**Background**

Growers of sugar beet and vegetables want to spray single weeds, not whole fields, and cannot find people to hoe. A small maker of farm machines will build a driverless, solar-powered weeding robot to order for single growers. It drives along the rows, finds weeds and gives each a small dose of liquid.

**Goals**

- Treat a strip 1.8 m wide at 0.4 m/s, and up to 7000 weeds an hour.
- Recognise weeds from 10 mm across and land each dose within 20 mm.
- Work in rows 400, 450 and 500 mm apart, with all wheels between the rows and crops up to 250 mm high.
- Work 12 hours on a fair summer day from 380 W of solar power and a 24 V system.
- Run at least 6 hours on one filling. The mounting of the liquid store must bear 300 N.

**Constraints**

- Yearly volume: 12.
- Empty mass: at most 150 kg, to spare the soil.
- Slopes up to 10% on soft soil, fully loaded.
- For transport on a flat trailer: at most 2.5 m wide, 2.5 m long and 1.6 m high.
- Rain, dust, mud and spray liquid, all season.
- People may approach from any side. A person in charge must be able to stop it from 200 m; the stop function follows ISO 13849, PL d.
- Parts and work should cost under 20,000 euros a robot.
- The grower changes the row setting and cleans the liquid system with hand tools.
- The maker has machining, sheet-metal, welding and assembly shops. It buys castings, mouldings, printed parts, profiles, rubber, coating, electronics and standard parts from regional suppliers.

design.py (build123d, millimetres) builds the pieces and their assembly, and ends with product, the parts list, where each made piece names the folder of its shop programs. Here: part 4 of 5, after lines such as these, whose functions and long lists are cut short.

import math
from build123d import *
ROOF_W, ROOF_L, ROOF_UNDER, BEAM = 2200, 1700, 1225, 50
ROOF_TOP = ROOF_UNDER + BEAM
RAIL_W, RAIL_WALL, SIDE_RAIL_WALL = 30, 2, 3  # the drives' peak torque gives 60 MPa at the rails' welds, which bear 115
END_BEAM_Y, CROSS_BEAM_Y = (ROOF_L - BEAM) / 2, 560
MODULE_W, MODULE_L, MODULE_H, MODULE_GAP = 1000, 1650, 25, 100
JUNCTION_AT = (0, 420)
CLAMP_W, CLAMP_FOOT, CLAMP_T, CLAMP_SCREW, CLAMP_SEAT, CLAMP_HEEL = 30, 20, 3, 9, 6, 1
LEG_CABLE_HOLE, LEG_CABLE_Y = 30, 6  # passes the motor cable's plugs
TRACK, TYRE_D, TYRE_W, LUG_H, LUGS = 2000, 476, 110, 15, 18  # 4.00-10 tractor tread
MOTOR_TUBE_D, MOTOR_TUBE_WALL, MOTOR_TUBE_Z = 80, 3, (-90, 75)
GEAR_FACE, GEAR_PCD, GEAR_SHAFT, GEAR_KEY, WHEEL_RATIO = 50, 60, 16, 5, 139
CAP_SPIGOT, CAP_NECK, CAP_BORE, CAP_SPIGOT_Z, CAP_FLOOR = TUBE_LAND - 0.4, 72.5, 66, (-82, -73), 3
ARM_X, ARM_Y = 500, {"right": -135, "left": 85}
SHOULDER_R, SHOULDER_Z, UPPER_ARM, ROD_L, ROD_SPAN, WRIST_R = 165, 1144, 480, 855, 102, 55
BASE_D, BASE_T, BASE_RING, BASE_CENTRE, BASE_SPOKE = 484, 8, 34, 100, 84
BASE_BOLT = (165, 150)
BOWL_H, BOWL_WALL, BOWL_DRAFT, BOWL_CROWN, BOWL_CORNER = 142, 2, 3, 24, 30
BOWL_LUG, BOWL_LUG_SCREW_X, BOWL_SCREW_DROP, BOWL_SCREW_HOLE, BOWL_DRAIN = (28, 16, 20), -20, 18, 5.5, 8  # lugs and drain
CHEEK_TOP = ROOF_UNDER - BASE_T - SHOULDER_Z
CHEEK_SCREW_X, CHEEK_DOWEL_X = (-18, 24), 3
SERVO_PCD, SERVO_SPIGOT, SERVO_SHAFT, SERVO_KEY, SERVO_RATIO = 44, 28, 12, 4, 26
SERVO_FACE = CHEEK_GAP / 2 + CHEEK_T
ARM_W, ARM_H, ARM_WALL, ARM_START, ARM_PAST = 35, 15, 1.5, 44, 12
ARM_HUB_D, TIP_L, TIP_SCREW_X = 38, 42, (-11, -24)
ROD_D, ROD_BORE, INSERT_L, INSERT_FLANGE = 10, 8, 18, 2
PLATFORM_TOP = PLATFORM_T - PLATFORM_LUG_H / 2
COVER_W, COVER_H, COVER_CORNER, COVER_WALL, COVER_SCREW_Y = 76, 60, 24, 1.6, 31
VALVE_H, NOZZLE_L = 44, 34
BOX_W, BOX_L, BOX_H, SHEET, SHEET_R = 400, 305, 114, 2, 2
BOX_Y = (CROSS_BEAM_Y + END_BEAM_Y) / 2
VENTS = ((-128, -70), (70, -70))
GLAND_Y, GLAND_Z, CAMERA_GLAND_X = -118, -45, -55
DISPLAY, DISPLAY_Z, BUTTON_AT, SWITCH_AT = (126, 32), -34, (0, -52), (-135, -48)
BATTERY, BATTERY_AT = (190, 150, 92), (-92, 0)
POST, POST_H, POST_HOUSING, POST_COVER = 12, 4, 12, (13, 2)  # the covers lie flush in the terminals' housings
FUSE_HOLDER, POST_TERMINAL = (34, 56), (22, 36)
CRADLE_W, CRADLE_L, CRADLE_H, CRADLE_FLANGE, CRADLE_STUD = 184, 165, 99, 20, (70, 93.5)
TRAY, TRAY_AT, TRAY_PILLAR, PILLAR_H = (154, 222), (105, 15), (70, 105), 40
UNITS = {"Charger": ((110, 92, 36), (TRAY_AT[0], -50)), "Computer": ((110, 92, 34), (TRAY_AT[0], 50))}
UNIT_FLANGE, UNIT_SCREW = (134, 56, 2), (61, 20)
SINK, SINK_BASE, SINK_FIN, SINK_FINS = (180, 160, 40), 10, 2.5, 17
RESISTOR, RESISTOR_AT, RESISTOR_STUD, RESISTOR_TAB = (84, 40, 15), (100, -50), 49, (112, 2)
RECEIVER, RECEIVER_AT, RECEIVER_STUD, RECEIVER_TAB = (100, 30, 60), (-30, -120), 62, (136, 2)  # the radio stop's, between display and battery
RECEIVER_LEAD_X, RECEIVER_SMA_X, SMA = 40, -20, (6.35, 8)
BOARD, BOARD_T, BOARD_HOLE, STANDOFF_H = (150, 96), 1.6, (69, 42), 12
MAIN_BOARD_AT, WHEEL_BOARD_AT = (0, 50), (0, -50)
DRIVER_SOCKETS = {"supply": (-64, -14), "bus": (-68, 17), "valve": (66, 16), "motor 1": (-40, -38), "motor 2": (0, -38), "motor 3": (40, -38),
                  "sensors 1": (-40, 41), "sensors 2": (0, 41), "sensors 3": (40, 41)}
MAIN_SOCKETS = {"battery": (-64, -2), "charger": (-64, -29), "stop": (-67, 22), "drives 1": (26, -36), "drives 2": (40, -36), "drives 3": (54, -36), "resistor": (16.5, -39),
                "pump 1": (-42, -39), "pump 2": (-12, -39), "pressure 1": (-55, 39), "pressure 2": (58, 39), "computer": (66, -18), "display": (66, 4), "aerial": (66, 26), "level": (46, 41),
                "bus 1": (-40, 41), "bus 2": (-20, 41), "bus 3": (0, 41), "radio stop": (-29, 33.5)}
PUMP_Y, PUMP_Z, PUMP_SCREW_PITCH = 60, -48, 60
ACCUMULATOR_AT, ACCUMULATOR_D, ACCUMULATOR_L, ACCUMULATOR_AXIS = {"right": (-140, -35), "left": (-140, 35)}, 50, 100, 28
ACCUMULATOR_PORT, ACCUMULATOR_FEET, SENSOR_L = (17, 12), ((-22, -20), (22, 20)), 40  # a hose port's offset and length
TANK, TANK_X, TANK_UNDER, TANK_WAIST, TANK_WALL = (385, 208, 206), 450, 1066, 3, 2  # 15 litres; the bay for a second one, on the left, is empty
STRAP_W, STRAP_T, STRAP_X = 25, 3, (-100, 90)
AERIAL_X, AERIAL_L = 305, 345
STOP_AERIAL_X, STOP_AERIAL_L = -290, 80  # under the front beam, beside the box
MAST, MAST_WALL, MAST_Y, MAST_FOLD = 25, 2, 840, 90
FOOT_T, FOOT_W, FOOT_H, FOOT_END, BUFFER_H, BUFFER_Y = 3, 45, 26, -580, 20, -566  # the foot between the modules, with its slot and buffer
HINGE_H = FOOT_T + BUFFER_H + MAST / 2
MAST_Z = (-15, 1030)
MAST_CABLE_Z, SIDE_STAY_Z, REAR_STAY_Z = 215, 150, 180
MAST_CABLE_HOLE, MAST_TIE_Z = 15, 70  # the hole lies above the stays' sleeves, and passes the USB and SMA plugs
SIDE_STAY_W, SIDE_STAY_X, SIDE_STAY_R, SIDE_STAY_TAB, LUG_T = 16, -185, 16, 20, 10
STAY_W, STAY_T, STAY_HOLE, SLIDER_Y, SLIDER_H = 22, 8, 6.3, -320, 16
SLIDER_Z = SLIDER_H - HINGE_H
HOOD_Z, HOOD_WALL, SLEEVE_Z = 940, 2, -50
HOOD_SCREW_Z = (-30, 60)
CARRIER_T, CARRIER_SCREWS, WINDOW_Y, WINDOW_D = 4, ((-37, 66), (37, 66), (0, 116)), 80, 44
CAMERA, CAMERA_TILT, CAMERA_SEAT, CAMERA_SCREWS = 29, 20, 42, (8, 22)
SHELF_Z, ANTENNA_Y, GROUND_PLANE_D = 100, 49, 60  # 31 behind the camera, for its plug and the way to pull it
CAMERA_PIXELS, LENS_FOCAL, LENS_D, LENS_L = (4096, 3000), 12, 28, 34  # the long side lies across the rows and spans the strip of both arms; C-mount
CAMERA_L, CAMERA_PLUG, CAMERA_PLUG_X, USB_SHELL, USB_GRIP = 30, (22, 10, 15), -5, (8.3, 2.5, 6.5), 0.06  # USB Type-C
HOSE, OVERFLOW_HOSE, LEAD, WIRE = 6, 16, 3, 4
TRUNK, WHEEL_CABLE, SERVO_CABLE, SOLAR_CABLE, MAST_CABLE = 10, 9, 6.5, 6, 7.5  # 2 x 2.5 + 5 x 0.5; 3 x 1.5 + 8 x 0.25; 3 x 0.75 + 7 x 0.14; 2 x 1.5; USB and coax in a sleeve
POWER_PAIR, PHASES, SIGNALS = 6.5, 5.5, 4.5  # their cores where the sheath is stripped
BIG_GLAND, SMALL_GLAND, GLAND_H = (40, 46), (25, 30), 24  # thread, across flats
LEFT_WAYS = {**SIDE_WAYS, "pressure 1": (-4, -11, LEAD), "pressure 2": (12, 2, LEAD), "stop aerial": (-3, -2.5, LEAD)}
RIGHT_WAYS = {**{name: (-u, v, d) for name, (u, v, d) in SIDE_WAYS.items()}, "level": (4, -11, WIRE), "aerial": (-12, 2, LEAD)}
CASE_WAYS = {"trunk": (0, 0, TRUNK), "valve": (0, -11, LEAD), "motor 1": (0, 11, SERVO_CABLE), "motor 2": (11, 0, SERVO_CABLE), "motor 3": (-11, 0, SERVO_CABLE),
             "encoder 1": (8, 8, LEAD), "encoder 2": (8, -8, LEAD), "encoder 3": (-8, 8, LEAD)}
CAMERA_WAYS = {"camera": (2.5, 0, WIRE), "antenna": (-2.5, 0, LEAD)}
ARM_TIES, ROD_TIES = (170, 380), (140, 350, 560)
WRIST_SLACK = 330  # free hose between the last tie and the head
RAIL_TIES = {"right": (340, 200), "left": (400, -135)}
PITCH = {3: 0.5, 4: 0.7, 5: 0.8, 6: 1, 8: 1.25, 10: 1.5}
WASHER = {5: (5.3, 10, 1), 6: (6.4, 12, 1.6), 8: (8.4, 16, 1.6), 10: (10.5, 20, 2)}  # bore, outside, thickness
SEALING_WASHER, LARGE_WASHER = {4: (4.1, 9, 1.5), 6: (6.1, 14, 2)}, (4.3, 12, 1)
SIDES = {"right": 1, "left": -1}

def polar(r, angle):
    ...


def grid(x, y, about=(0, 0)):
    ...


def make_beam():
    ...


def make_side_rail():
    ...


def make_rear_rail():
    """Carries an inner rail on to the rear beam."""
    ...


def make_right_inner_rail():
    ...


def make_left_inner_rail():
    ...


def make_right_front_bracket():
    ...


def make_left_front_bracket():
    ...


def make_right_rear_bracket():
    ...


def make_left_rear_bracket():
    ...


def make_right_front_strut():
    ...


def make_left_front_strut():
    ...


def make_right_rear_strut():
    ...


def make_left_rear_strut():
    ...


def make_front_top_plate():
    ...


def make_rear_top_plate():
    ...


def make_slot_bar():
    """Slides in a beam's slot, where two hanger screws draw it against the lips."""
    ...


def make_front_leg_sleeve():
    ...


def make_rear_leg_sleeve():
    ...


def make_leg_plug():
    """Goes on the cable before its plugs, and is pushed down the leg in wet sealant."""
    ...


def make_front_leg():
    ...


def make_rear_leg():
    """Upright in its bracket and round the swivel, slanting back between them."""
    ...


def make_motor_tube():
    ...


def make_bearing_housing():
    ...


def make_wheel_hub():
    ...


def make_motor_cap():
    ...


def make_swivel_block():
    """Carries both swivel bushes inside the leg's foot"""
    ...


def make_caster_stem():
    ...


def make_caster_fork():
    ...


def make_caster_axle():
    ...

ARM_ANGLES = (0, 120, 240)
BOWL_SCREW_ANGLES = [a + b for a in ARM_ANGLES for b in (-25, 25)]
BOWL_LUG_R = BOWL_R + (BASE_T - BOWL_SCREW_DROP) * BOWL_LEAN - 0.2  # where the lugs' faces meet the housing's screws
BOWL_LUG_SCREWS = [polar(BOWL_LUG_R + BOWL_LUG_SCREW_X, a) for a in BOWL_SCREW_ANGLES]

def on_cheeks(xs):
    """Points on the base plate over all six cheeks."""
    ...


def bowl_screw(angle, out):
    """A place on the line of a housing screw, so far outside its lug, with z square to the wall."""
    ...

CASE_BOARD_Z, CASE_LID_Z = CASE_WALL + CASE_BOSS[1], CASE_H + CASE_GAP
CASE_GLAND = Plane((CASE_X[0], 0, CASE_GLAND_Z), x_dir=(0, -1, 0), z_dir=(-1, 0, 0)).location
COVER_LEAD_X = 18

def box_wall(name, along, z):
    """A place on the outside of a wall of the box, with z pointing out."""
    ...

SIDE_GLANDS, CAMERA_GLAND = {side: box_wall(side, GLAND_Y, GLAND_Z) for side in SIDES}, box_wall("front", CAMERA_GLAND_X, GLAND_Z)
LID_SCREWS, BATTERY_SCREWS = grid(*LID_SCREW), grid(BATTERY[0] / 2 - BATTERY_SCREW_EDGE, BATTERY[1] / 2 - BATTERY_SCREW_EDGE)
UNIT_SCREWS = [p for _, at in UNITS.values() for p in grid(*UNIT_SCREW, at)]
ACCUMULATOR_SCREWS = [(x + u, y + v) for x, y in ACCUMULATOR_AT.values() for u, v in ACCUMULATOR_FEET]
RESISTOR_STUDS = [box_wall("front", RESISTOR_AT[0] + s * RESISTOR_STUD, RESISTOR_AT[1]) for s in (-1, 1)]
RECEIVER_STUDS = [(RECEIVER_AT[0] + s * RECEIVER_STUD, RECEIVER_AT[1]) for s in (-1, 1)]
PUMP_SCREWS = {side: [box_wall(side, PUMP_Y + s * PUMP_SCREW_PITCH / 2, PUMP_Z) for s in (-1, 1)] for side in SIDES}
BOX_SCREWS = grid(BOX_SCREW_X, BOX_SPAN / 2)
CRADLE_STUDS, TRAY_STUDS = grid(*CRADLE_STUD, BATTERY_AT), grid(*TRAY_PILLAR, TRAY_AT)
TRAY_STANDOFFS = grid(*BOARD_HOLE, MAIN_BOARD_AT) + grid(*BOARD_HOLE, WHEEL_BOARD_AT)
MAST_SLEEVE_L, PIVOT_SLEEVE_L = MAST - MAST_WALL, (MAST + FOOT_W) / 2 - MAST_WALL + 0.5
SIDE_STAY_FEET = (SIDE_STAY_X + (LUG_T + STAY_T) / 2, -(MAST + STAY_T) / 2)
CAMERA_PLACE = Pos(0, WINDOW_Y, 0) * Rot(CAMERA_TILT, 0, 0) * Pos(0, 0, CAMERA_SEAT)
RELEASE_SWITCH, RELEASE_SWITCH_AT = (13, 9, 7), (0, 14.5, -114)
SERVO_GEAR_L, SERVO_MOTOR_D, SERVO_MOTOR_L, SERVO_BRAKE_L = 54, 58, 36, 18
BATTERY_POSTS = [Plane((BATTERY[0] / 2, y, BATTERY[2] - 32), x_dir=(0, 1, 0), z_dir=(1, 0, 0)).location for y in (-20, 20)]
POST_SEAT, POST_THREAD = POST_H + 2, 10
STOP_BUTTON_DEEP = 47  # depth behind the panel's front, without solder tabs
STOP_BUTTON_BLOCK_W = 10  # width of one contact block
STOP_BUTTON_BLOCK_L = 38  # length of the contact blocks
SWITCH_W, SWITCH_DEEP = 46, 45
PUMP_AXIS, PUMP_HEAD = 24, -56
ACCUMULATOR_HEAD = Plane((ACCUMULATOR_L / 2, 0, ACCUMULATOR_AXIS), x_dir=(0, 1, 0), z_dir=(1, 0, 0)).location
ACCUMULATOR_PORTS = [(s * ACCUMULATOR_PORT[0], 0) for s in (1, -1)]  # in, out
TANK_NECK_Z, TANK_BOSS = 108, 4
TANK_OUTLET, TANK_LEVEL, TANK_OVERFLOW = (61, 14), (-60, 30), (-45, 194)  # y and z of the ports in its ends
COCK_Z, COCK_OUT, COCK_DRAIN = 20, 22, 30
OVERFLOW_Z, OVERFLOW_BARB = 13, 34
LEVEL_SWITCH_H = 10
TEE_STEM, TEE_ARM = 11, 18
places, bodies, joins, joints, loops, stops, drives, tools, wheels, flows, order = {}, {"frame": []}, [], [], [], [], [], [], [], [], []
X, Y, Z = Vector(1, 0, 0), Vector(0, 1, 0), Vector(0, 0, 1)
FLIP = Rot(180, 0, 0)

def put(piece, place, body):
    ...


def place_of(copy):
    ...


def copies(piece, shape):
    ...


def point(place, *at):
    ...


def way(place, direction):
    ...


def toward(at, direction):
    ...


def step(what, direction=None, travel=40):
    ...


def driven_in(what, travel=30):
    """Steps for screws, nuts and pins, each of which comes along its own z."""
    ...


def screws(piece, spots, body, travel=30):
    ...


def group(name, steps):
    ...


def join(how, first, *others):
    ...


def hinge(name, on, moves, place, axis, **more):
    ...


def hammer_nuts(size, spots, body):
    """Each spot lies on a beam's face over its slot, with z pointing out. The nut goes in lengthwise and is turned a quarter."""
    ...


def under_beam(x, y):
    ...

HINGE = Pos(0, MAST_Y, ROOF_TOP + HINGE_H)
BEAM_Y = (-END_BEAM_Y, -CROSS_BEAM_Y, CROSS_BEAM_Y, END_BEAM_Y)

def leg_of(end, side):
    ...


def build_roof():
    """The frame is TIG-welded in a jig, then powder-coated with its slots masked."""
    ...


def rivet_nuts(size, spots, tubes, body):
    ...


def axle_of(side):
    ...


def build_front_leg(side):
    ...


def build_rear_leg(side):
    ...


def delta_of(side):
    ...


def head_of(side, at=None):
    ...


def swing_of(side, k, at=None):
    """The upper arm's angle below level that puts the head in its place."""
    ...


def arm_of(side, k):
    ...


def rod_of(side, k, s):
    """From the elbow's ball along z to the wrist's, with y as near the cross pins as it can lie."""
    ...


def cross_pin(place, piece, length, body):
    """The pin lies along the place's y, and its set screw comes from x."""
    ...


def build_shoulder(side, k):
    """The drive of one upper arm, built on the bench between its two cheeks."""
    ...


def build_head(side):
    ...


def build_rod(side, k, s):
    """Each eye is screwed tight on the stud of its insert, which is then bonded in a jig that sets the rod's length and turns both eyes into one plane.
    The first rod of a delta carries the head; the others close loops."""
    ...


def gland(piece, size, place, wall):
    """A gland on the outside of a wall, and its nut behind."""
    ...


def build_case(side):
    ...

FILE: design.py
def build_delta(side):
    top = delta_of(side) * Pos(0, 0, ROOF_UNDER - SHOULDER_Z)
    shoulders = [build_shoulder(side, k) for k in range(len(ARM_ANGLES))]
    steps = [step(put("Base plate", top, "frame")), *[step(shoulder, -Z, 15) for shoulder in shoulders]]
    steps += [step(put("Housing lug", top * Rot(0, 0, a) * Pos(BOWL_LUG_R, 0, -BOWL_SCREW_DROP), "frame"), way(top * Rot(0, 0, a), X), 40) for a in BOWL_SCREW_ANGLES]
    steps += screws("Cheek screw", [top * Pos(*p, 0) for p in on_cheeks(CHEEK_SCREW_X) + BOWL_LUG_SCREWS], "frame", 25) + build_case(side)
    bolts = [top * Pos(*p, 0) * FLIP for p in grid(*BASE_BOLT)]
    rails = [f"{side.title()} inner rail-{1 if bolt.position.X < top.position.X else 2}" for bolt in bolts]
    steps = [*rivet_nuts(6, bolts, rails, "frame"), step(group(f"{side} delta base", steps), -Z, 30), *screws("Rail screw", [bolt * Pos(0, 0, BASE_T) for bolt in bolts], "frame", 30)]
    steps.append(step(put("Arm housing", top, "frame"), -Z, 520))
    for piece, out in (("Large washer", BOWL_WALL + 0.3), ("Button screw M4x10", BOWL_WALL + 0.3 + LARGE_WASHER[2])):
        steps += screws(piece, [top * bowl_screw(a, out) for a in BOWL_SCREW_ANGLES], "frame", 15)
    for k in range(len(ARM_ANGLES)):
        elbow, body = arm_of(side, k) * Pos(UPPER_ARM, 0, 0), f"{side} arm {k + 1}"
        steps += [step(put("Arm tip", elbow, body), way(elbow, X), TIP_L + 5), *cross_pin(elbow, "Elbow set screw", 8, body)]
        # A gauge centres the pin in the tube's holes while these screws are tightened.
        steps += screws("Button screw M5x12", [elbow * Pos(x, 0, -ARM_H / 2) * FLIP for x in TIP_SCREW_X], body, 20)
    head = build_head(side)
    for k in range(len(ARM_ANGLES)):
        for s in (1, -1):
            rod, *ball_screws = build_rod(side, k, s)
            steps += [rod, *([step(head, -Z, 30)] if k == 0 and s > 0 else []), *ball_screws]
    return steps


BOX_TOP = Pos(0, BOX_Y, ROOF_UNDER)
TRAY_Z = -SHEET - PILLAR_H
TRAY_TOP, CRADLE_FLOOR = BOX_TOP * Pos(*TRAY_AT, TRAY_Z), BOX_TOP * Pos(*BATTERY_AT, -CRADLE_H)


def pump_of(side):
    return BOX_TOP * box_wall(side, PUMP_Y, PUMP_Z)


def accumulator_of(side):
    return BOX_TOP * Pos(*ACCUMULATOR_AT[side], 0)


def sealed_screws(piece, size, spots, travel):
    return screws(f"Sealing washer M{size}", spots, "frame", 10) + screws(piece, [spot * Pos(0, 0, SEALING_WASHER[size][2]) for spot in spots], "frame", travel)


def build_box():
    """Cradle and tray go in before the cables, which lie behind them and are plugged from below.
    The battery gets its terminals, fuse, leads and covers on the bench."""
    shell = put("Centre box", BOX_TOP, "frame")
    inside = lambda place: BOX_TOP * place * Pos(0, 0, -SHEET) * FLIP
    pressed = [put("Clinch stud", BOX_TOP * place * FLIP, "frame") for place in (*[Pos(*p, 0) for p in CRADLE_STUDS + TRAY_STUDS + LID_SCREWS + RECEIVER_STUDS], *RESISTOR_STUDS)]
    join("press", shell, *pressed)
    steps = [step(shell), *driven_in(pressed, 15), *gland("Gland", SMALL_GLAND, BOX_TOP * CAMERA_GLAND, SHEET)]
    display = put("Display", BOX_TOP * box_wall("rear", 0, DISPLAY_Z), "frame")
    join("snap", display, shell)
    steps.append(step(display, -Y, 20))
    for unit, at, front in (("Stop button", BUTTON_AT, ("body", "head")), ("Main switch", SWITCH_AT, ("plate", "handle"))):
        place = BOX_TOP * box_wall("front", *at)
        steps += [step([put(f"{unit} {part}", place, "frame") for part in front], Y, 20), step(put(f"{unit} nut", place, "frame"), -Y, 15), step(put(f"{unit} contacts", place, "frame"), -Y, 10)]
    for side, s in SIDES.items():
        steps += gland(f"{side.title()} gland", BIG_GLAND, BOX_TOP * SIDE_GLANDS[side], SHEET)
        steps += [step(put(f"{side.title()} pump", pump_of(side), "frame"), X * s, 20), *sealed_screws("Button screw M4x10", 4, [inside(place) for place in PUMP_SCREWS[side]], 15)]
        head = accumulator_of(side) * ACCUMULATOR_HEAD
        steps.append(step(group(f"{side} accumulator", [step(put("Accumulator", accumulator_of(side), "frame")), *screws("Pressure sensor", [head], "frame", 15)]), Z, 20))
        flows.append({"of": "water", "bar": 3, "in": point(head, *ACCUMULATOR_PORTS[0], 8), "out": point(head, *ACCUMULATOR_PORTS[1], 8), "bore": 2.5})
    steps += sealed_screws("Button screw M4x10", 4, [inside(Pos(*p, 0)) for p in ACCUMULATOR_SCREWS], 15)
    sink = put("Heat sink", BOX_TOP * Pos(TRAY_AT[0], 0, 0), "frame")
    join("glue", sink, shell)
    steps += [step(sink, Z, 20), *screws("Braking resistor", [inside(box_wall("front", *RESISTOR_AT))], "frame", 15)]
    steps += screws("Lock nut M4", [inside(place) * Pos(0, 0, RESISTOR_TAB[1]) for place in RESISTOR_STUDS], "frame", 15)
    steps.append(step([put(piece, inside(Pos(*at, 0)), "frame") for piece, (_, at) in UNITS.items()], -Z, 120))  # on heat-conducting paste
    steps += screws("Button screw M4x10", [inside(Pos(*p, -UNIT_FLANGE[2])) for p in UNIT_SCREWS], "frame", 15)
    steps.append(step(put("Radio stop receiver", inside(Pos(*RECEIVER_AT, 0)), "frame"), -Z, 120))
    steps += screws("Lock nut M4", [inside(Pos(*p, -RECEIVER_TAB[1])) for p in RECEIVER_STUDS], "frame", 15)
    for piece, spots in (("Tray pillar", TRAY_STUDS), ("Lid pillar", LID_SCREWS)):
        steps += screws(piece, [inside(Pos(*p, 0)) for p in spots], "frame", 15)
    box_group = group("centre box", steps)

    steps = [step(put("Battery cradle", BOX_TOP * Pos(*BATTERY_AT, -SHEET), "frame")), step(put("Battery", CRADLE_FLOOR, "frame"), Z, 110)]
    for piece, post in zip(("Post terminal", "Post fuse"), BATTERY_POSTS):
        terminal, screw, cover = (put(part, CRADLE_FLOOR * post * Pos(0, 0, z), "frame") for part, z in ((piece, 0), ("Post screw", POST_SEAT), ("Post cover", POST_HOUSING)))
        join("press", cover, terminal)
        steps += [step(part, X, 20) for part in (terminal, screw, cover)]
    cradle = group("battery cradle", steps + screws("Button screw M4x8", [CRADLE_FLOOR * Pos(*p, -SHEET) * FLIP for p in BATTERY_SCREWS], "frame", 15))

    plate, standoffs = put("Equipment tray", TRAY_TOP, "frame"), [put("Blind standoff", TRAY_TOP * Pos(*p, 0) * FLIP, "frame") for p in TRAY_STANDOFFS]
    join("press", plate, *standoffs)
    steps = [step(plate), step(standoffs, Z, 15)]
    for piece, at in (("Main board", MAIN_BOARD_AT), ("Driver board", WHEEL_BOARD_AT)):
        place = TRAY_TOP * Pos(*at, -STANDOFF_H) * FLIP
        steps += [step(put(piece, place, "frame"), -Z, 20), *screws("Button screw M3x6", [place * Pos(*p, BOARD_T) for p in grid(*BOARD_HOLE)], "frame", 15)]
    tray = group("equipment tray", steps)

    under = BOX_TOP * Pos(0, 0, -BOX_H)
    lid, gasket = put("Box lid", under, "frame"), put("Lid gasket", under * Pos(0, 0, SHEET), "frame")
    join("glue", gasket, lid)
    steps = [step(lid), step(gasket, Z), *screws("Vent", [under * Pos(*p, 0) * FLIP for p in VENTS], "frame", 15), *screws("Gland nut", [under * Pos(*p, SHEET) for p in VENTS], "frame", 15)]
    spots = [under_beam(x, BOX_Y + y) for x, y in BOX_SCREWS]
    return [*hammer_nuts(6, spots, "frame"), step(box_group, -Z, 30), *sealed_screws("Slot screw", 6, [spot * Pos(0, 0, SHEET) for spot in spots], 20),
            step(cradle, -Z, 120), *screws("Lock nut M4", [BOX_TOP * Pos(*p, -2 * SHEET) * FLIP for p in CRADLE_STUDS], "frame", 15),
            step(tray, -Z, 120), *screws("Button screw M4x8", [TRAY_TOP * Pos(*p, -SHEET) * FLIP for p in grid(*TRAY_PILLAR)], "frame", 15),
            step(group("lid", steps), -Z, 40), *sealed_screws("Cap screw M4x12", 4, [under * Pos(*p, 0) * FLIP for p in LID_SCREWS], 20)]


TANK_AT = Pos(TANK_X, BOX_Y, TANK_UNDER)
COCK, LEVEL_SWITCH = (TANK_AT * Plane((-TANK[0] / 2 - TANK_BOSS, *port), x_dir=Z, z_dir=-X).location for port in (TANK_OUTLET, TANK_LEVEL))
OVERFLOW = TANK_AT * Plane((TANK[0] / 2 + TANK_BOSS, *TANK_OVERFLOW), x_dir=Z, z_dir=X).location
STRAINER = COCK * Plane((0, -COCK_OUT, COCK_Z), x_dir=Z, z_dir=-Y).location
TEE = STRAINER * Pos(0, 0, 24)

def build_tank():
    """It is filled in place through the coupling in its cap. Air, and at last liquid, leave by the overflow: 10 l/min raise it by 0.04 bar.
    The cock shuts it off to clean the strainer, and drains it before the cap is opened for rinsing."""
    tank, straps = put("Tank", TANK_AT, "frame"), [put("Tank strap", TANK_AT * Pos(x, 0, ROOF_UNDER - TANK_UNDER), "frame") for x in STRAP_X]
    join("rests", tank, *straps)
    steps = [step(tank), *screws("Tank cap", [TANK_AT * toward((TANK[0] / 2 + 24, 0, TANK_NECK_Z), X)], "frame")]
    for piece, place in (("Overflow valve", OVERFLOW), ("Level switch", LEVEL_SWITCH), ("Tank cock", COCK), ("Strainer", STRAINER), ("Hose tee", TEE)):
        steps += screws(piece, [place], "frame", 20)
    fitted = group("tank", [*steps, step(straps, -Z, 170)])
    flows.append({"of": "water", "bar": 0.02, "in": point(COCK, 0, 0, -19), "out": point(TEE, 0, TEE_ARM - 4, TEE_STEM), "bore": 2.5})
    flows.append({"of": "water", "bar": 0.04, "in": point(OVERFLOW, 0, 0, -20), "out": point(OVERFLOW, 4 - OVERFLOW_BARB, 0, OVERFLOW_Z), "bore": 10})
    spots = [under_beam(place_of(strap).position.X, y) for strap in straps for y in BEAM_Y[2:]]
    return [*hammer_nuts(6, spots, "frame"), step(fitted, -Z, 220), *screws("Slot screw", [spot * Pos(0, 0, STRAP_T) for spot in spots], "frame", 20)]


HOOD = HINGE * Pos(0, 0, HOOD_Z)


def build_mast():
    carrier, window = put("Camera carrier", HOOD, "mast"), put("Camera window", HOOD * Pos(0, WINDOW_Y, -CARRIER_T), "mast")
    antenna = put("Satellite antenna", HOOD * Pos(0, ANTENNA_Y, SHELF_Z), "mast")
    join("glue", carrier, window, antenna)
    body, plug = put("Camera", HOOD * CAMERA_PLACE, "mast"), put("Camera plug", HOOD * CAMERA_PLACE * Pos(0, 0, CAMERA_L), "mast")
    join("press", plug, body)
    steps = [step(carrier), step(window, -Z, 10), step(antenna, Z, 15), step(body, -X, 50), {"put": [plug], "path": [way(CAMERA_PLACE, Z * 8), [-40, 0, 0]]}]
    steps += screws("Camera screw", [HOOD * CAMERA_PLACE * toward((CAMERA / 2 + 4, 0, z), X) for z in CAMERA_SCREWS], "mast", 15)
    steps += [step(put("Camera hood", HOOD, "mast"), Z, 160), *screws("Tapping screw", [HOOD * Pos(*p, -CARRIER_T) * FLIP for p in CARRIER_SCREWS], "mast", 20)]
    camera = group("camera", steps)

    mast, bush, grommet = put("Mast", HINGE, "mast"), put("Mast bush", HINGE * Rot(0, 90, 0), "mast"), put("Mast grommet", HINGE * toward((0, MAST / 2, MAST_CABLE_Z), Y), "mast")
    join("press", mast, bush)
    sideways = lambda x, z, s, y=0: HINGE * toward((x, y, z), X * s)
    behind, far_wall = lambda y: [HOOD * toward((0, -MAST / 2 - y, z), -Y) for z in HOOD_SCREW_Z], MAST / 2 - MAST_WALL
    steps = [step(mast), step(bush, X, 45), step(grommet, Y, 10), *screws("Mast sleeve", [sideways(far_wall, SIDE_STAY_Z, -1)], "mast"), *rivet_nuts(4, behind(0), [mast, mast], "mast")]
    tie = put("Mast tie", HINGE * Pos(0, 0, MAST_TIE_Z) * Rot(0, 0, 90), "mast")
    join("tie", tie, mast)
    steps += [step(camera, Z, 150), *screws("Button screw M4x16", behind(4.5), "mast", 20), {"put": [tie], "in_place": "tied"}]
    upright = group("mast", steps)

    wall = FOOT_W / 2 + FOOT_T  # the hinge's lock nut draws the ears snug on to the bush; wing nuts clamp both stays' feet when the mast stands
    fit = [step(upright, Z, 40), *screws("Hinge bolt", [sideways(wall, 0, 1)], "frame", 65), *screws("Lock nut M6", [sideways(-wall, 0, -1)], "frame", 15)]
    fit += [step(put("Side stay", HINGE, "mast"), Y, 30), *screws("Stay bolt", [sideways(-MAST / 2 - STAY_T, SIDE_STAY_Z, -1)], "mast", 50)]
    fit += screws("Lock nut M6", [sideways(MAST / 2, SIDE_STAY_Z, 1)], "mast", 15) + screws("Lug bolt", [sideways(SIDE_STAY_FEET[0] + STAY_T / 2, 0, 1)], "frame", 30)
    fit += screws("Wing nut", [sideways(SIDE_STAY_X - LUG_T / 2, 0, -1)], "frame", 15)
    top, foot = Vector(point(HINGE, -FOOT_W / 2, 0, REAR_STAY_Z)), Vector(point(HINGE, -FOOT_W / 2, SLIDER_Y, SLIDER_Z))
    rear = put("Rear stay", Plane(top, x_dir=foot - top, z_dir=X).location, "rear stay")
    fit.append(step(rear, Vector(0, -0.6, 0.8), 40))
    for piece, out in (("Pivot sleeve", 0), ("Washer M6", PIVOT_SLEEVE_L), ("Stay bolt", PIVOT_SLEEVE_L + WASHER[6][2])):
        fit += screws(piece, [sideways(far_wall - out, REAR_STAY_Z, -1)], "mast", 50)
    fit += screws("Lock nut M6", [sideways(MAST / 2, REAR_STAY_Z, 1)], "mast", 15)
    slider, wing = put("Slider bolt", sideways(STAY_T - FOOT_W / 2, SLIDER_Z, 1, SLIDER_Y), "rear stay"), put("Wing nut", sideways(-wall, SLIDER_Z, -1, SLIDER_Y), "rear stay")
    buffer = put("Mast buffer", HINGE * Pos(0, BUFFER_Y, FOOT_T - HINGE_H), "frame")
    fit += driven_in([slider], 26) + driven_in([wing, buffer], 15) + screws("Lock nut M4", [HINGE * Pos(0, BUFFER_Y, -HINGE_H) * FLIP], "frame", 15)
    hinge("mast fold", "frame", "mast", HINGE, X, range=[0, MAST_FOLD], holds_by=[wing, "Mast foot-1"])
    hinge("stay pivot", "mast", "rear stay", Pos(top), X)
    loops.append({"between": ["frame", "rear stay"], "type": "slot", "at": list(foot), "axis": [1, 0, 0], "along": [0, 1, 0]})
    stops.extend([{"joint": "mast fold", "at": 0, "between": [slider, "Mast foot-1"]}, {"joint": "mast fold", "at": MAST_FOLD, "between": [mast, buffer]}])
    return fit


def module_of(side):
    return Pos(SIDES[side] * (MODULE_W + MODULE_GAP) / 2, 0, ROOF_TOP)


def build_module(side):
    at = module_of(side)
    clamps = [at * Pos(k * MODULE_W / 2, y, 0) * Rot(0, 0, 90 - 90 * k) for k in (1, -1) for y in BEAM_Y[1:3]]
    steps = hammer_nuts(6, [clamp * Pos(CLAMP_SCREW, 0, 0) for clamp in clamps], "frame")
    module = [put(piece, at, "frame") for piece in ("Module frame", "Module bed", "Module cells", "Module backsheet", "Junction box")]
    grips = [put("Module clamp", clamp, "frame") for clamp in clamps]
    joins.extend([grip, module[0], "clamp"] for grip in grips)
    return [*steps, step(module, Z), step(grips, Z), *screws("Module screw", [clamp * Pos(CLAMP_SCREW, 0, CLAMP_SEAT) for clamp in clamps], "frame", 35)]


AERIAL = Pos(AERIAL_X, CROSS_BEAM_Y, ROOF_UNDER)
STOP_AERIAL = Pos(STOP_AERIAL_X, END_BEAM_Y, ROOF_UNDER)


def rail_side_of(side):
    """On the inboard rail of a delta at the roof's middle, with x toward the delta."""
    return Pos(SIDES[side] * (ARM_X - BASE_BOLT[1]), 0, ROOF_UNDER + BEAM / 2) * Plane((0, 0, 0), x_dir=X * SIDES[side], z_dir=Y).location


def build_ties(side):
    """Ties lead the hose along a rail, the first upper arm and its first rod."""
    s, first = SIDES[side], list(SIDES).index(side)
    runs = (("Rail tie", [rail_side_of(side) * Pos(0, 0, y) for y in RAIL_TIES[side]], "frame", f"{side.title()} inner rail-{1 if s > 0 else 2}"),
            ("Arm tie", [arm_of(side, 0) * Plane((x, 0, 0), x_dir=Y, z_dir=X).location for x in ARM_TIES], f"{side} arm 1", f"Upper arm-{1 + 3 * first}"),
            ("Rod tie", [rod_of(side, 0, 1) * Pos(0, 0, z) for z in ROD_TIES], f"{side} rod 1a", f"Rod tube-{1 + 6 * first}"))
    steps = []
    for piece, spots, body, bar in runs:
        ties = [put(piece, spot, body) for spot in spots]
        joins.extend([tie, bar, "tie"] for tie in ties)
        steps.append({"put": ties, "in_place": "tied"})
    return steps


def build_robot():
    steps = build_roof()
    for build in (build_front_leg, build_rear_leg, build_delta):
        for side in SIDES:
            steps += build(side)
    steps += build_box() + build_tank()
    for piece, place in (("Aerial", AERIAL), ("Radio stop aerial", STOP_AERIAL)):
        steps += [*hammer_nuts(6, [place * FLIP], "frame"), step(put(piece, place, "frame"), -Z, 20)]
    steps += build_mast()
    for side in SIDES:
        steps += build_ties(side) + build_module(side)
    order.extend(steps)


# ================================================================ Cables and hoses
def spot_on(body, at, direction):
    return [body, [round(v, 2) for v in at], [round(v, 4) for v in direction.normalized()]]


def run(body, place, *points, radius=20):
    """A stretch that is fast to one body: its points, with each corner rounded."""
    path = [Vector(point(place, *p)) for p in points]
    path = [path[0], *[b for a, b, c in zip(path, path[1:], path[2:]) if (b - a).get_angle(c - b) > 1], path[-1]]
    legs = [b - a for a, b in zip(path, path[1:])]
    through = [(path[0], legs[0])]
    for k, (corner, before, after) in enumerate(zip(path[1:], legs, legs[1:])):
        reach = min(radius * math.tan(math.radians(before.get_angle(after) / 2)), before.length * (0.95 if k == 0 else 0.5), after.length * (0.95 if k == len(legs) - 2 else 0.5))
        through += [(corner - before.normalized() * reach, before), (corner + after.normalized() * reach, after)]
    through.append((path[-1], legs[-1]))
    kept = [one for one, following in zip(through, through[1:]) if (one[0] - following[0]).length > 0.5] + through[-1:]
    return [spot_on(body, *one) for one in kept]


def cable(d, finish, *runs):
    """Between two runs the cable hangs free, with the slack that the joint there needs."""
    return {"d": d, "finish": finish, "through": [spot for stretch in runs for spot in stretch]}


BLACK_LEAD, PALE_LEAD, RED_LEAD, TEAL_HOSE = "black rubber", "#c9c6bd plastic", "red plastic", "#2fa796 plastic"
BOARD_FACE = TRAY_Z - STANDOFF_H - BOARD_T
GLAND_OUT = BOX_W / 2 + GLAND_H
WAYS = {"right": RIGHT_WAYS, "left": LEFT_WAYS}
AISLE_X, FRONT_LANE_Y = TRAY_AT[0] - TRAY[0] / 2 - 8, 124  # between battery and tray, and in front of the battery


def plug_height(name):
    """Motor leads end on top of their plug-in terminals."""
    return 11 if name.startswith("motor") else 0


def socket(centre, sockets, name, level):
    """From a socket of a board in the centre box straight down to a level."""
    x, y = TRAY_AT[0] + centre[0] + sockets[name][0], TRAY_AT[1] + centre[1] - sockets[name][1]
    return [(x, y, BOARD_FACE - plug_height(name)), (x, y, level)]


def on_main(name, level):
    return socket(MAIN_BOARD_AT, MAIN_SOCKETS, name, level)


def on_wheels(name, level):
    return socket(WHEEL_BOARD_AT, DRIVER_SOCKETS, name, level)


def on_unit(piece, end, y):
    """From a plug in the end of charger or computer, out past the tray's edge."""
    size, at = UNITS[piece]
    return [(at[0] + end * reach, at[1] + y, -SHEET - size[2] / 2) for reach in (size[0] / 2, TRAY[0] / 2 + 8)]


def below(points, level):
    return [*points, (*points[-1][:2], level)]


def on_switch(y, z, level):
    """From the aisle, along the box's front, to a terminal in the main switch's side."""
    side, z = SWITCH_AT[0] + SWITCH_W / 2, SWITCH_AT[1] + z
    return [(AISLE_X, y, level), (side + 24, y, level), (side + 24, y, z), (side, y, z)]


def gland_way(side, name):
    """Where a cable passes the side of the box: its y and z."""
    return point(SIDE_GLANDS[side], *WAYS[side][name][:2], 0)[1:]


def to_gland(side, name, x, level):
    """From under the boards back into the lane along the rear wall, and out through a side gland."""
    y, z = gland_way(side, name)
    rise = [(x, y, z)] if side == "right" else [(-70, y, level), (-130, y, z)]
    return [(x, TRAY_AT[1] - TRAY[1] / 2 + 25, level), (x, y, level), *rise, (SIDES[side] * GLAND_OUT, y, z)]


def off_gland(side, name, out):
    return (SIDES[side] * (GLAND_OUT + out), *gland_way(side, name))


def forked(start, onward, *rest):
    """Parts a way where its sheath begins: the stretch of the loose cores, and that of the sheath."""
    fork = tuple(Vector(start) + (Vector(onward) - Vector(start)).normalized() * 10)
    return [start, fork], [fork, onward, *rest]


def in_box(*points, radius=20):
    return run("frame", BOX_TOP, *points, radius=radius)


def sided(side, *points):
    """Points of the right side in the robot's frame, for that side and in the box's frame."""
    return [(SIDES[side] * x, y - BOX_Y, z - ROOF_UNDER) for x, y, z in points]


def to_box(place, *points):
    return [tuple(point(BOX_TOP.inverse() * place, *p)) for p in points]


def box_cables():
    minus = below(to_box(CRADLE_FLOOR * BATTERY_POSTS[0], (0, POST - POST_TERMINAL[1], POST_SEAT)), -92)
    plus = below(to_box(CRADLE_FLOOR * BATTERY_POSTS[1], *[(FUSE_HOLDER[0] / 2 + out, -FUSE_HOLDER[1] / 2, POST_SEAT) for out in (0, 16)]), -92)
    pole = lambda s: [(x, y + 3.6 * s, z) for x, y, z in on_main("battery", -92)[::-1]]
    resistor = (RESISTOR_AT[0] + 20, BOX_L / 2 - SHEET - RESISTOR[2] / 2, RESISTOR_AT[1] - RESISTOR[1] / 2)
    out = [cable(WIRE, BLACK_LEAD, in_box(*minus, *pole(-1), radius=12)),
           cable(WIRE, RED_LEAD, in_box(*plus, *on_switch(FRONT_LANE_Y - 8, -14, -92), radius=12)),
           cable(WIRE, RED_LEAD, in_box(*pole(1)[::-1], *on_switch(FRONT_LANE_Y - 8, 14, -86), radius=12)),
           cable(PHASES, BLACK_LEAD, in_box(*below([resistor], -92), *on_main("resistor", -92)[::-1], radius=17)),
           cable(SOLAR_CABLE, BLACK_LEAD, in_box(*below(on_unit("Charger", -1, 0), -102), *on_switch(FRONT_LANE_Y + 8, 14, -102))),
           cable(POWER_PAIR, BLACK_LEAD, in_box(*below(on_unit("Charger", -1, 36), -96), *on_main("charger", -96)[::-1])),
           cable(WIRE, BLACK_LEAD, in_box(*below(on_unit("Computer", 1, 36), -88), *on_main("computer", -88)[::-1], radius=12)),
           cable(POWER_PAIR, BLACK_LEAD, in_box(*on_main("drives 3", -100), *on_wheels("supply", -100)[::-1])),
           cable(SIGNALS, PALE_LEAD, in_box(*on_main("bus 3", -84), *on_wheels("bus", -84)[::-1], radius=14)),
           cable(LEAD, PALE_LEAD, in_box(*on_main("display", -84), (45, -112, -84), (45, -112, DISPLAY_Z), (45, 14 - BOX_L / 2, DISPLAY_Z), radius=12))]
    contacts = BOX_L / 2 - STOP_BUTTON_DEEP + 8
    for x, s in grid(STOP_BUTTON_BLOCK_W / 2, 1):  # both ends of both stop contacts
        end = BUTTON_AT[1] + s * (STOP_BUTTON_BLOCK_L / 2 - 4)
        over = [(AISLE_X + x / 2, 92, -82), (AISLE_X + x / 2, 92, end + 18)] if s > 0 else []
        out.append(cable(2, RED_LEAD, in_box(*on_main("stop", -82 if s > 0 else end - 18), *over, (x, contacts, end + s * 18), (x, contacts, end), radius=7)))
    y, z = gland_way("right", "aerial")
    socket_x, socket_y, socket_z = on_unit("Computer", 1, -36)[0]
    out.append(cable(LEAD, BLACK_LEAD, in_box((socket_x, socket_y, socket_z), (socket_x + 14, socket_y, socket_z), (socket_x + 14, -70, socket_z), (socket_x - 5, y, z), (GLAND_OUT + 25, y, z),
                                              (AERIAL_X - 32, CROSS_BEAM_Y - BOX_Y, -7), (AERIAL_X - 9, CROSS_BEAM_Y - BOX_Y, -7), radius=12)))
    probe = to_box(LEVEL_SWITCH, (0, 0, LEVEL_SWITCH_H + 18), (0, 0, LEVEL_SWITCH_H))
    out.append(cable(WIRE, BLACK_LEAD, in_box(*on_main("level", -88), *to_gland("right", "level", 150, -88), *below([off_gland("right", "level", 16)], probe[0][2] + 25), *probe, radius=12)))
    return out


def radio_stop_cables():
    """Six cores from the receiver to the main board, and a coaxial lead through the left gland and over the pump to the aerial."""
    (x, y), under = RECEIVER_AT, -SHEET - RECEIVER[2]
    lead = below([(x + RECEIVER_LEAD_X, y, under)], -80)
    inside = [*below([(x + RECEIVER_SMA_X, y, under - SMA[1])], -82), *to_gland("left", "stop aerial", x, -82)[2:]]
    outside = sided("left", (GLAND_OUT + 14, 620, ROOF_UNDER - 48), (GLAND_OUT + 18, 680, ROOF_UNDER - 20), (GLAND_OUT + 18, END_BEAM_Y, ROOF_UNDER - 20))
    return [cable(SIGNALS, RED_LEAD, in_box(*lead, *on_main("radio stop", -80)[::-1], radius=14)),
            cable(LEAD, BLACK_LEAD, in_box(*inside, off_gland("left", "stop aerial", 14), *outside, *to_box(STOP_AERIAL, (22, 0, -7), (9, 0, -7)), radius=10))]


def mast_cables():
    """One sleeve carries the camera's lead and the satellite antenna's, and parts at both ends."""
    front, top, beside = BOX_L / 2 + GLAND_H, MAST_Z[1], (MAST + MAST_CABLE) / 2
    at_plug = [point(Pos(0, 0, HOOD_Z) * CAMERA_PLACE, CAMERA_PLUG_X - CAMERA_PLUG[0] / 2 - out, 0, CAMERA_L + CAMERA_PLUG[2] - 6) for out in (13, 0)]
    sleeve = cable(MAST_CABLE, BLACK_LEAD, in_box((CAMERA_GLAND_X, front + 6, GLAND_Z), (CAMERA_GLAND_X, front + 36, GLAND_Z), (CAMERA_GLAND_X + 10, front + 36, 60), radius=23),
                   run("mast", HINGE, (0, beside, MAST_TIE_Z - 15), (0, beside, MAST_TIE_Z + 40), (0, beside + 28, MAST_CABLE_Z - 45), (0, beside + 28, MAST_CABLE_Z), (0, -6, MAST_CABLE_Z),
                       (0, -6, MAST_CABLE_Z + 60), (0, 5, MAST_CABLE_Z + 160), (0, 5, top - 20), (0, 2, top + 2), radius=12))
    tails = []
    for name, start, level in (("camera", below(on_unit("Computer", -1, 34), -80), -80), ("antenna", [*on_main("aerial", -96), (AISLE_X + 30, 100, -96)], -96)):
        u, _, d = CAMERA_WAYS[name]
        x = point(CAMERA_GLAND, u, 0, 0)[0]
        tails.append(cable(d, BLACK_LEAD, in_box(*start, (AISLE_X, 112, level), (x, 112, level), (x, 112, GLAND_Z), (x, front + 6, GLAND_Z), radius=12)))
    tails += [cable(LEAD, BLACK_LEAD, run("mast", HINGE, (0, 2, top + 2), (3, 4, top + 16), (3, ANTENNA_Y - 14, HOOD_Z + SHELF_Z + 6), radius=9)),
              cable(WIRE, BLACK_LEAD, run("mast", HINGE, (0, 2, top + 2), (-3, 4, top + 10), (-3, 23, top + 3), (at_plug[0][0], 30, top - 3), *at_plug, radius=12))]
    return [sleeve, *tails]


def solar_cable(side):
    """From the main switch out through the gland, up between the beams, and over the cross beam to its module."""
    n, over, x = list(SIDES).index(side), ROOF_TOP + 10, GLAND_OUT + 18
    inside = on_switch(FRONT_LANE_Y + 8, -14 + 8 * n, -96 - 6 * n)[::-1]
    outside = sided(side, (x, 598, ROOF_UNDER - 22), (x, 598, over), (x, JUNCTION_AT[1], over), ((MODULE_W + MODULE_GAP) / 2 - 50, JUNCTION_AT[1], over))
    return cable(SOLAR_CABLE, BLACK_LEAD, in_box(*inside, *to_gland(side, "solar", AISLE_X + 8 - 8 * n, -96 - 6 * n), off_gland(side, "solar", 18), *outside, radius=18))


def wheel_cables(side):
    """Over the tank's bay, round a loop for the row setting, and down inside the leg. There the sheath ends, and the cores lie side by side along the gearbox."""
    n, s, over, x = list(SIDES).index(side) + 1, SIDES[side], ROOF_TOP + 9, GLAND_OUT + 27
    outside = sided(side, (x, 618, ROOF_UNDER - 5), (x, 618, over), (600, 618, over), (700, 780, over), (770, 780, over))
    leg, foot = f"{side} front leg", TYRE_D / 2 - ROOF_UNDER + 110
    down = [(0, LEG_CABLE_Y + 60, 52), (0, LEG_CABLE_Y, 52), (0, LEG_CABLE_Y, -40), (14 * s, 0, -140), (14 * s, 0, -420), (0, 0, foot + 80), (0, 0, foot)]
    cores, sheath = forked(*to_gland(side, "wheel", 40 + 36 * n, -100))
    out = [cable(WHEEL_CABLE, BLACK_LEAD, in_box(*sheath, off_gland(side, "wheel", 27), *outside, radius=27), run(leg, leg_of("front", side), *down, radius=27)),
           cable(PHASES, BLACK_LEAD, in_box(*on_wheels(f"motor {n}", -100), *cores, radius=17)),
           cable(SIGNALS, BLACK_LEAD, in_box(*on_wheels(f"sensors {n}", -90), *cores, radius=14))]
    gap = MOTOR_TUBE_D / 2 - MOTOR_TUBE_WALL - 3
    in_cap = CAP_BORE / 2 - 2
    to_motor = lambda z: [(gap, z + 10), (29, z)]
    to_brake = lambda r, z: [(gap, -50), (in_cap, -64), (in_cap, z + 8), (r, z)]
    switch = RELEASE_SWITCH_AT[1] + RELEASE_SWITCH[1] / 2, RELEASE_SWITCH_AT[2] + RELEASE_SWITCH[2] / 2
    # Phases, Hall sensors, release switch, brake
    for d, angle, end in (*[(2.4, a, to_motor(-58)) for a in (72, 77, 82)], (WIRE, 89, to_motor(-70)), (2, 96, to_brake(*switch)), (2.5, 102, to_brake(23, -98))):
        along = [(*polar(r, angle), z) for r, z in ((gap, 4), *end)]
        out.append(cable(d, BLACK_LEAD, run(leg, axle_of(side), (0, 110, 0), (along[0][0], 70, 4), *along, radius=3 * d)))
    return out


def rail_lane(side, z, *ys):
    return [(ARM_X - BASE_BOLT[1] + RAIL_W / 2 + TRUNK / 2, y, ROOF_UNDER + z) for y in ys]


def in_case(name, level):
    """From a socket of an arm's board to a level, in the delta's frame."""
    x, y = DRIVER_SOCKETS[name]
    return [(x, -y, CHEEK_TOP - CASE_BOARD_Z - BOARD_T - plug_height(name)), (x, -y, level)]


def case_way(name, *outs):
    """Points on a cable's way through the case's gland, so far outside the wall, in the delta's frame."""
    return [tuple(point(Pos(0, 0, CHEEK_TOP) * FLIP * CASE_GLAND, *CASE_WAYS[name][:2], out)) for out in outs]


def out_of_case(socket_name, name, level, *outs):
    inner = case_way(name, -22)[0]
    return [*in_case(socket_name, level), (inner[0] + 26, inner[1], level), inner, *case_way(name, *outs)]


def delta_cables(side):
    n, at, roof = list(SIDES).index(side) + 1, delta_of(side), ROOF_UNDER - SHOULDER_Z
    loop = sided(side, (285, 500, ROOF_UNDER - 75), (rail_lane(side, 0, 0)[0][0] + 4, 485, ROOF_UNDER - 35), *rail_lane(side, 34, 440, RAIL_TIES[side][0 if side == "left" else -1] - 20))
    entry = case_way("trunk", GLAND_H + 34, -8)
    window = to_box(at, (*entry[0][:2], roof + 34), *entry)
    cores, sheath = forked(*to_gland(side, "trunk", 166 - 36 * n, -98))
    out = [cable(TRUNK, PALE_LEAD, in_box(*sheath, off_gland(side, "trunk", 32), *loop, *window, radius=3 * TRUNK))]
    for d, main, level, driver in ((POWER_PAIR, "drives", -98, "supply"), (SIGNALS, "bus", -86, "bus")):
        out += [cable(d, PALE_LEAD, in_box(*on_main(f"{main} {n}", level), *cores, radius=3 * d)), cable(d, PALE_LEAD, run("frame", at, *in_case(driver, 14), *case_way("trunk", -20, -8), radius=3 * d))]
    for k, angle in enumerate(ARM_ANGLES):
        near = lambda *points: [tuple((Rot(0, 0, angle) * Pos(SHOULDER_R + p[0], *p[1:])).position) for p in points]
        motor, encoder, level = f"motor {k + 1}", f"encoder {k + 1}", -22 - 7 * k
        motor_y, (x, z) = SERVO_FACE + SERVO_GEAR_L + SERVO_MOTOR_L / 2, polar(SERVO_MOTOR_D / 2, 210)
        inside = out_of_case(motor, motor, 10, -8)
        out += [cable(SERVO_CABLE, BLACK_LEAD, run("frame", at, *inside, *below(case_way(motor, GLAND_H + 22), level), *near((x - 30, motor_y, level), (x, motor_y, z)))),
                cable(LEAD, BLACK_LEAD, run("frame", at, *out_of_case(f"sensors {k + 1}", motor, 16, -8), radius=10)),
                cable(LEAD, BLACK_LEAD, run("frame", at, *out_of_case(f"sensors {k + 1}", encoder, 20, -8), *below(case_way(encoder, GLAND_H + 12), level + 4),
                                            *near((-45, -SERVO_FACE - 10, level + 4), (-45, -SERVO_FACE - 10, 0), (-17, -SERVO_FACE - 10, 0)), radius=10))]
    return out

def spray_lines(side):
    """From the tank's tee through pump and accumulator, along rail, upper arm and rod to the valve; the valve's lead goes with the hose."""
    n, s, at = list(SIDES).index(side) + 1, SIDES[side], delta_of(side)
    port_x, port_y, port_z = BOX_W / 2 + PUMP_AXIS, BOX_Y + PUMP_Y + PUMP_HEAD, ROOF_UNDER + PUMP_Z - 34
    over_box, inlet = ROOF_UNDER + HOSE / 2, sided(side, (port_x - 10, port_y, port_z))
    tee = Vector(point(TEE, 0, 0, TEE_STEM))
    if side == "right":
        suction = [tee + Z * TEE_ARM, tee + Z * (TEE_ARM + 10), (port_x - 10, port_y, port_z - 12)]
    else:  # over the top of the centre box
        suction = [tee - Z * TEE_ARM, tee - Z * 42, (port_x + 27, 735, tee.Z - 42), (port_x + 27, 790, tee.Z - 42), (port_x + 27, 790, over_box), (-port_x - 30, 790, over_box),
                   (-port_x - 30, 790, port_z - 30), (10 - port_x, port_y, port_z - 30)]
    out = [cable(HOSE, TEAL_HOSE, in_box(*sided("right", *suction), *inlet))]
    over_pump = sided(side, (GLAND_OUT + 13, 640, ROOF_UNDER - 12), (port_x, 775, ROOF_UNDER - 12), (port_x, 775, ROOF_UNDER + PUMP_Z + 18))
    out.append(cable(WIRE, BLACK_LEAD, in_box(*on_main(f"pump {n}", -92), *to_gland(side, "pump", 122 + 16 * n, -92), off_gland(side, "pump", 13), *over_pump, radius=12)))

    def down_the_arm(d, aside, arm_z, rod_y, end):
        """A loop at the shoulder, one round the elbow and a bow over the head give the slack for the whole strip."""
        beside, on_rod = ARM_W / 2 + d / 2, math.sqrt(((ROD_D + d) / 2 + 0.1) ** 2 - rod_y**2)
        shoulder = [(150, aside, 15), (150, aside, -50), (100, aside - 8, -50), (100, beside, arm_z)]
        elbow = [(ARM_TIES[1] + 30, beside, arm_z), (UPPER_ARM - 25, beside + 6, arm_z + 20), (UPPER_ARM + 26, beside + 6, arm_z + 20), (UPPER_ARM + 26, beside + 6, arm_z - 25)]
        rod = rod_of(side, 0, 1)
        tied = run(f"{side} rod 1a", rod, (on_rod + 3, rod_y - 14, ROD_TIES[0] - 55), (on_rod, rod_y, ROD_TIES[0] - 20), (on_rod, rod_y, ROD_TIES[-1] + 15))
        inlet = run(f"{side} head", head_of(side) * Pos(0, 0, PLATFORM_TOP), *end, radius=3.5 * d)
        chord = Vector(inlet[0][1]) - Vector(tied[-1][1])
        inward = chord.cross(Vector(way(rod, X))).cross(chord).normalized()
        bow = Vector(tied[-1][1]) + chord / 2 + inward * math.sqrt(WRIST_SLACK**2 - chord.length**2) / 2
        return [run(f"{side} arm 1", arm_of(side, 0), *shoulder, *elbow, radius=22), tied, [spot_on(f"{side} head", bow, chord)], inlet]

    drop = lambda y: [tuple((BOX_TOP.inverse() * at * Pos(SHOULDER_R + x, y, z)).position) for x, z in ((150, 95), (165, 55))]
    last = RAIL_TIES[side][0 if side == "right" else -1]
    # Up the box's side and behind the heat sink to the accumulator, then back and over the cross beam.
    head, lane = accumulator_of(side) * ACCUMULATOR_HEAD, -SINK[1] / 2 - 8
    into, away = ([*to_box(head, (*port, ACCUMULATOR_PORT[1]), (*port, reach))] for port, reach in zip(ACCUMULATOR_PORTS, (96 - 8 * n, 12 + 22 * n)))
    outlet = sided(side, (port_x + 10, port_y, port_z), (port_x + 10, port_y, port_z - 21), (port_x - 10, port_y - 45, port_z - 21), (port_x - 10, port_y - 45, ROOF_UNDER - 20))
    out.append(cable(HOSE, TEAL_HOSE, in_box(*outlet, (outlet[-1][0], lane, 10), (into[1][0], lane, 10), *into[::-1])))
    over = [(away[1][0], away[1][1] - 22, 42), (away[1][0], lane - 9, 42), (s * 130, lane - 9, 42), (s * 195, lane - 4, BEAM + 9), (s * 205, -BOX_L / 2 - 35, BEAM + 9)]
    pressure = [*away, *over, *sided(side, (285, 505, ROOF_UNDER - 115), (rail_lane(side, 0, 0)[0][0] + 14, 470, ROOF_UNDER - 40), *rail_lane(side, 16, 430, last - 20))]
    sensor, name, level = to_box(head, (0, 0, SENSOR_L + 18 + 7 * n), (0, 0, SENSOR_L)), f"pressure {n}", 14 + 4 * n
    leaving = off_gland("left", name, 36 + 4 * n)
    out.append(cable(LEAD, BLACK_LEAD, in_box(*on_main(name, -88), *to_gland("left", name, 110 * n - 60, -88), leaving, (leaving[0], lane - 14, -25), (leaving[0], lane - 14, level),
                                              (sensor[0][0], lane - 14, level), *sensor, radius=10)))
    out.append(cable(HOSE, TEAL_HOSE, in_box(*pressure, *drop(70), radius=30), *down_the_arm(HOSE, 72, 2.5, 1.8, [(0, 0, COVER_H + 25), (0, 0, COVER_H)])))
    lead = run("frame", at, *below(out_of_case("valve", "valve", 22, GLAND_H + 12), 100), (-60, 100, 100), (SHOULDER_R + 60, 100, 100), (SHOULDER_R + 150, 76, 95), (SHOULDER_R + 165, 76, 55), radius=10)
    out.append(cable(LEAD, BLACK_LEAD, lead, *down_the_arm(LEAD, 78, -3.5, -3.2, [(COVER_LEAD_X, 0, COVER_H + 25), (COVER_LEAD_X, 0, VALVE_H - 6), (12, 0, VALVE_H - 12)])))
    return out


def harness():
    sides = [line for side in SIDES for line in (solar_cable(side), *wheel_cables(side), *delta_cables(side), *spray_lines(side))]
    x, y, z = point(OVERFLOW, 16 - OVERFLOW_BARB, 0, OVERFLOW_Z)  # down through the tank's handle, and under the tank, away from who fills it
    overflow = run("frame", Pos(), (x, y, z), (x, y, TANK_UNDER - 14), (x - 200, y, TANK_UNDER - 20), radius=3 * OVERFLOW_HOSE)
    return box_cables() + radio_stop_cables() + mast_cables() + sides + [cable(OVERFLOW_HOSE, PALE_LEAD, overflow)]


def show():
    def pose(right, left):
        return {f"{side} shoulder {k + 1}": round(swing_of(side, k, at) - swing_of(side, k), 1) for side, at in zip(SIDES, (right, left)) for k in range(len(ARM_ANGLES))}

    weeds = [((520, -120, 420), (-480, 60, 420)), ((740, 60, 170), (-700, 200, 170)), ((480, -100, 400), (-430, 0, 400)), ((260, -220, 160), (-300, 250, 160)), ((500, -135, 500), (-500, 85, 500))]
    return [*[{"move": {"roll": 300 * (k + 1), **pose(*heads)}, "seconds": 0.9} for k, heads in enumerate(weeds)], {"move": {"mast fold": MAST_FOLD}, "seconds": 1.5}]


# ================================================================ Product
DARK, BLACK, BRIGHT, PALE = "#363c44 paint", "black anodised aluminium", "anodised aluminium", "#c4bca9 paint"
STAINLESS, GREEN = "stainless steel", "#4f9a4a plastic"
MODULE = "solar module 190 W, 36 V, 1650 x 1000 x 25"
DRIVE_WHEEL = "pneumatic wheel 4.00-10 with tractor tread, steel rim, 4 x 80"
CASTER_WHEEL = "pneumatic wheel 4.00-8, grey, spoked plastic rim for two 6004 bearings"
WHEEL_DRIVE = f"brushless planetary gear motor 62 mm, 24 V 150 W, {WHEEL_RATIO}:1, 50 N m, IP54, Hall sensors, spring-applied brake with hand release and its monitoring switch, flying leads"
SERVO = f"brushless planetary servo gear motor, 42 mm gear and 58 mm flat motor, 24 V 100 W, {SERVO_RATIO}:1, 5 N m, Hall sensors, spring-applied brake"
ENCODER = "absolute magnetic encoder 52 mm, 12 bit, 5 V, IP68"
STOP_BUTTON = "emergency stop button 22 mm, 40 mm head, twist release, 2 NC"
MAIN_SWITCH = "rotary main switch 22 mm, 3 poles, 48 V DC 40 A, IP65, lockable"
RADIO_STOP = "radio emergency stop receiver 868 MHz, ISO 13849 PL d, 24 V 2 W, two force-guided relay contacts 4 A, SMA socket for an outside aerial, sold with its hand-held transmitter"
WEED_CAMERA = f"colour camera 29 x 29, {CAMERA_PIXELS[0]} x {CAMERA_PIXELS[1]} pixels of 2.74 um, global shutter, USB 3, 5 V 3 W, with C-mount lens {LENS_FOCAL} mm f/4, focus and iris locked"


def thread(is_male, size, start, end, pitch=None):
    return {"male": is_male, "d": size, "pitch": pitch or PITCH[size], "from": list(start), "to": list(end)}


def female(size, points, z, depth, pitch=None):
    return [thread(False, size, (*p, z), (*p, z + depth), pitch) for p in points]


def male(size, start, end, pitch=None):
    return [thread(True, size, (0, 0, start), (0, 0, end), pitch)]


def made(piece, material, finish):
    return {piece: {"folder": piece.lower().replace(" ", "_"), "material": material, "finish": finish}}


def bought(name, material, finish, grams, threads=None, **more):
    return {"bought": name, "material": material, "finish": finish, "grams": grams, **({"threads": threads} if threads else {}), **more}


def split_gland(size, ways, grams):
    return bought(f"split cable gland M{size[0]} x 1.5, IP66, slit insert for cables of {', '.join(f'{d:g}' for *_, d in ways.values())}", "PA6", "grey plastic", grams, male(size[0], -12, 0, 1.5))


POST_THREADS = [thread(False, 6, point(post, 0, 0, POST_H), point(post, 0, 0, POST_H - POST_THREAD)) for post in BATTERY_POSTS]
ACCUMULATOR_THREADS = [*female(4, ACCUMULATOR_FEET, 0, 8), thread(False, 10, point(ACCUMULATOR_HEAD, 0, 0, 0), point(ACCUMULATOR_HEAD, 0, 0, -10), 1)]
CAMERA_THREADS = [thread(False, 3, (CAMERA / 2, 0, z), (CAMERA / 2 - 6, 0, z)) for z in CAMERA_SCREWS]
TANK_THREADS = [thread(True, 51, (TANK[0] / 2 + 24, 0, TANK_NECK_Z), (TANK[0] / 2 + 4, 0, TANK_NECK_Z), 5),
                *[thread(False, d, (s * (TANK[0] / 2 + TANK_BOSS), *port), (s * (TANK[0] / 2 + TANK_BOSS - 12), *port), 1.5) for d, s, port in ((12, -1, TANK_OUTLET), (12, -1, TANK_LEVEL), (20, 1, TANK_OVERFLOW))]]
COCK_THREADS = [*male(12, -12, 0, 1.5), thread(False, 12, (0, -COCK_OUT, COCK_Z), (0, 13 - COCK_OUT, COCK_Z), 1.5)]

if __name__ == "__main__":
    build_robot()
    assembly = Compound(children=[
        *copies("Beam", make_beam()),  # Beam
        *copies("Side rail", make_side_rail()),  # Side rail
        *copies("Right inner rail", make_right_inner_rail()),  # Right inner rail
        *copies("Left inner rail", make_left_inner_rail()),  # Left inner rail
        *copies("Rear rail", make_rear_rail()),  # Rear rail
        *copies("Right front bracket", make_right_front_bracket()),  # Right front bracket
        *copies("Right front strut", make_right_front_strut()),  # Right front strut
        *copies("Left front bracket", make_left_front_bracket()),  # Left front bracket
        *copies("Left front strut", make_left_front_strut()),  # Left front strut
        *copies("Right rear bracket", make_right_rear_bracket()),  # Right rear bracket
        *copies("Right rear strut", make_right_rear_strut()),  # Right rear strut
        *copies("Left rear bracket", make_left_rear_bracket()),  # Left rear bracket
        *copies("Left rear strut", make_left_rear_strut()),  # Left rear strut
        *copies("Front top plate", make_front_top_plate()),  # Front top plate
        *copies("Rear top plate", make_rear_top_plate()),  # Rear top plate
        *copies("Slot bar", make_slot_bar()),  # Slot bar
        *copies("Front leg", make_front_leg()),  # Front leg
        *copies("Front leg sleeve", make_front_leg_sleeve()),  # Front leg sleeve
        *copies("Leg plug", make_leg_plug()),  # Leg plug
        *copies("Rear leg sleeve", make_rear_leg_sleeve()),  # Rear leg sleeve
        *copies("Rear leg", make_rear_leg()),  # Rear leg
        *copies("Motor tube", make_motor_tube()),  # Motor tube
        *copies("Bearing housing", make_bearing_housing()),  # Bearing housing
        *copies("Wheel hub", make_wheel_hub()),  # Wheel hub
        *copies("Motor cap", make_motor_cap()),  # Motor cap
        *copies("Swivel block", make_swivel_block()),  # Swivel block
        *copies("Caster stem", make_caster_stem()),  # Caster stem
        *copies("Caster fork", make_caster_fork()),  # Caster fork
        *copies("Caster axle", make_caster_axle()),  # Caster axle
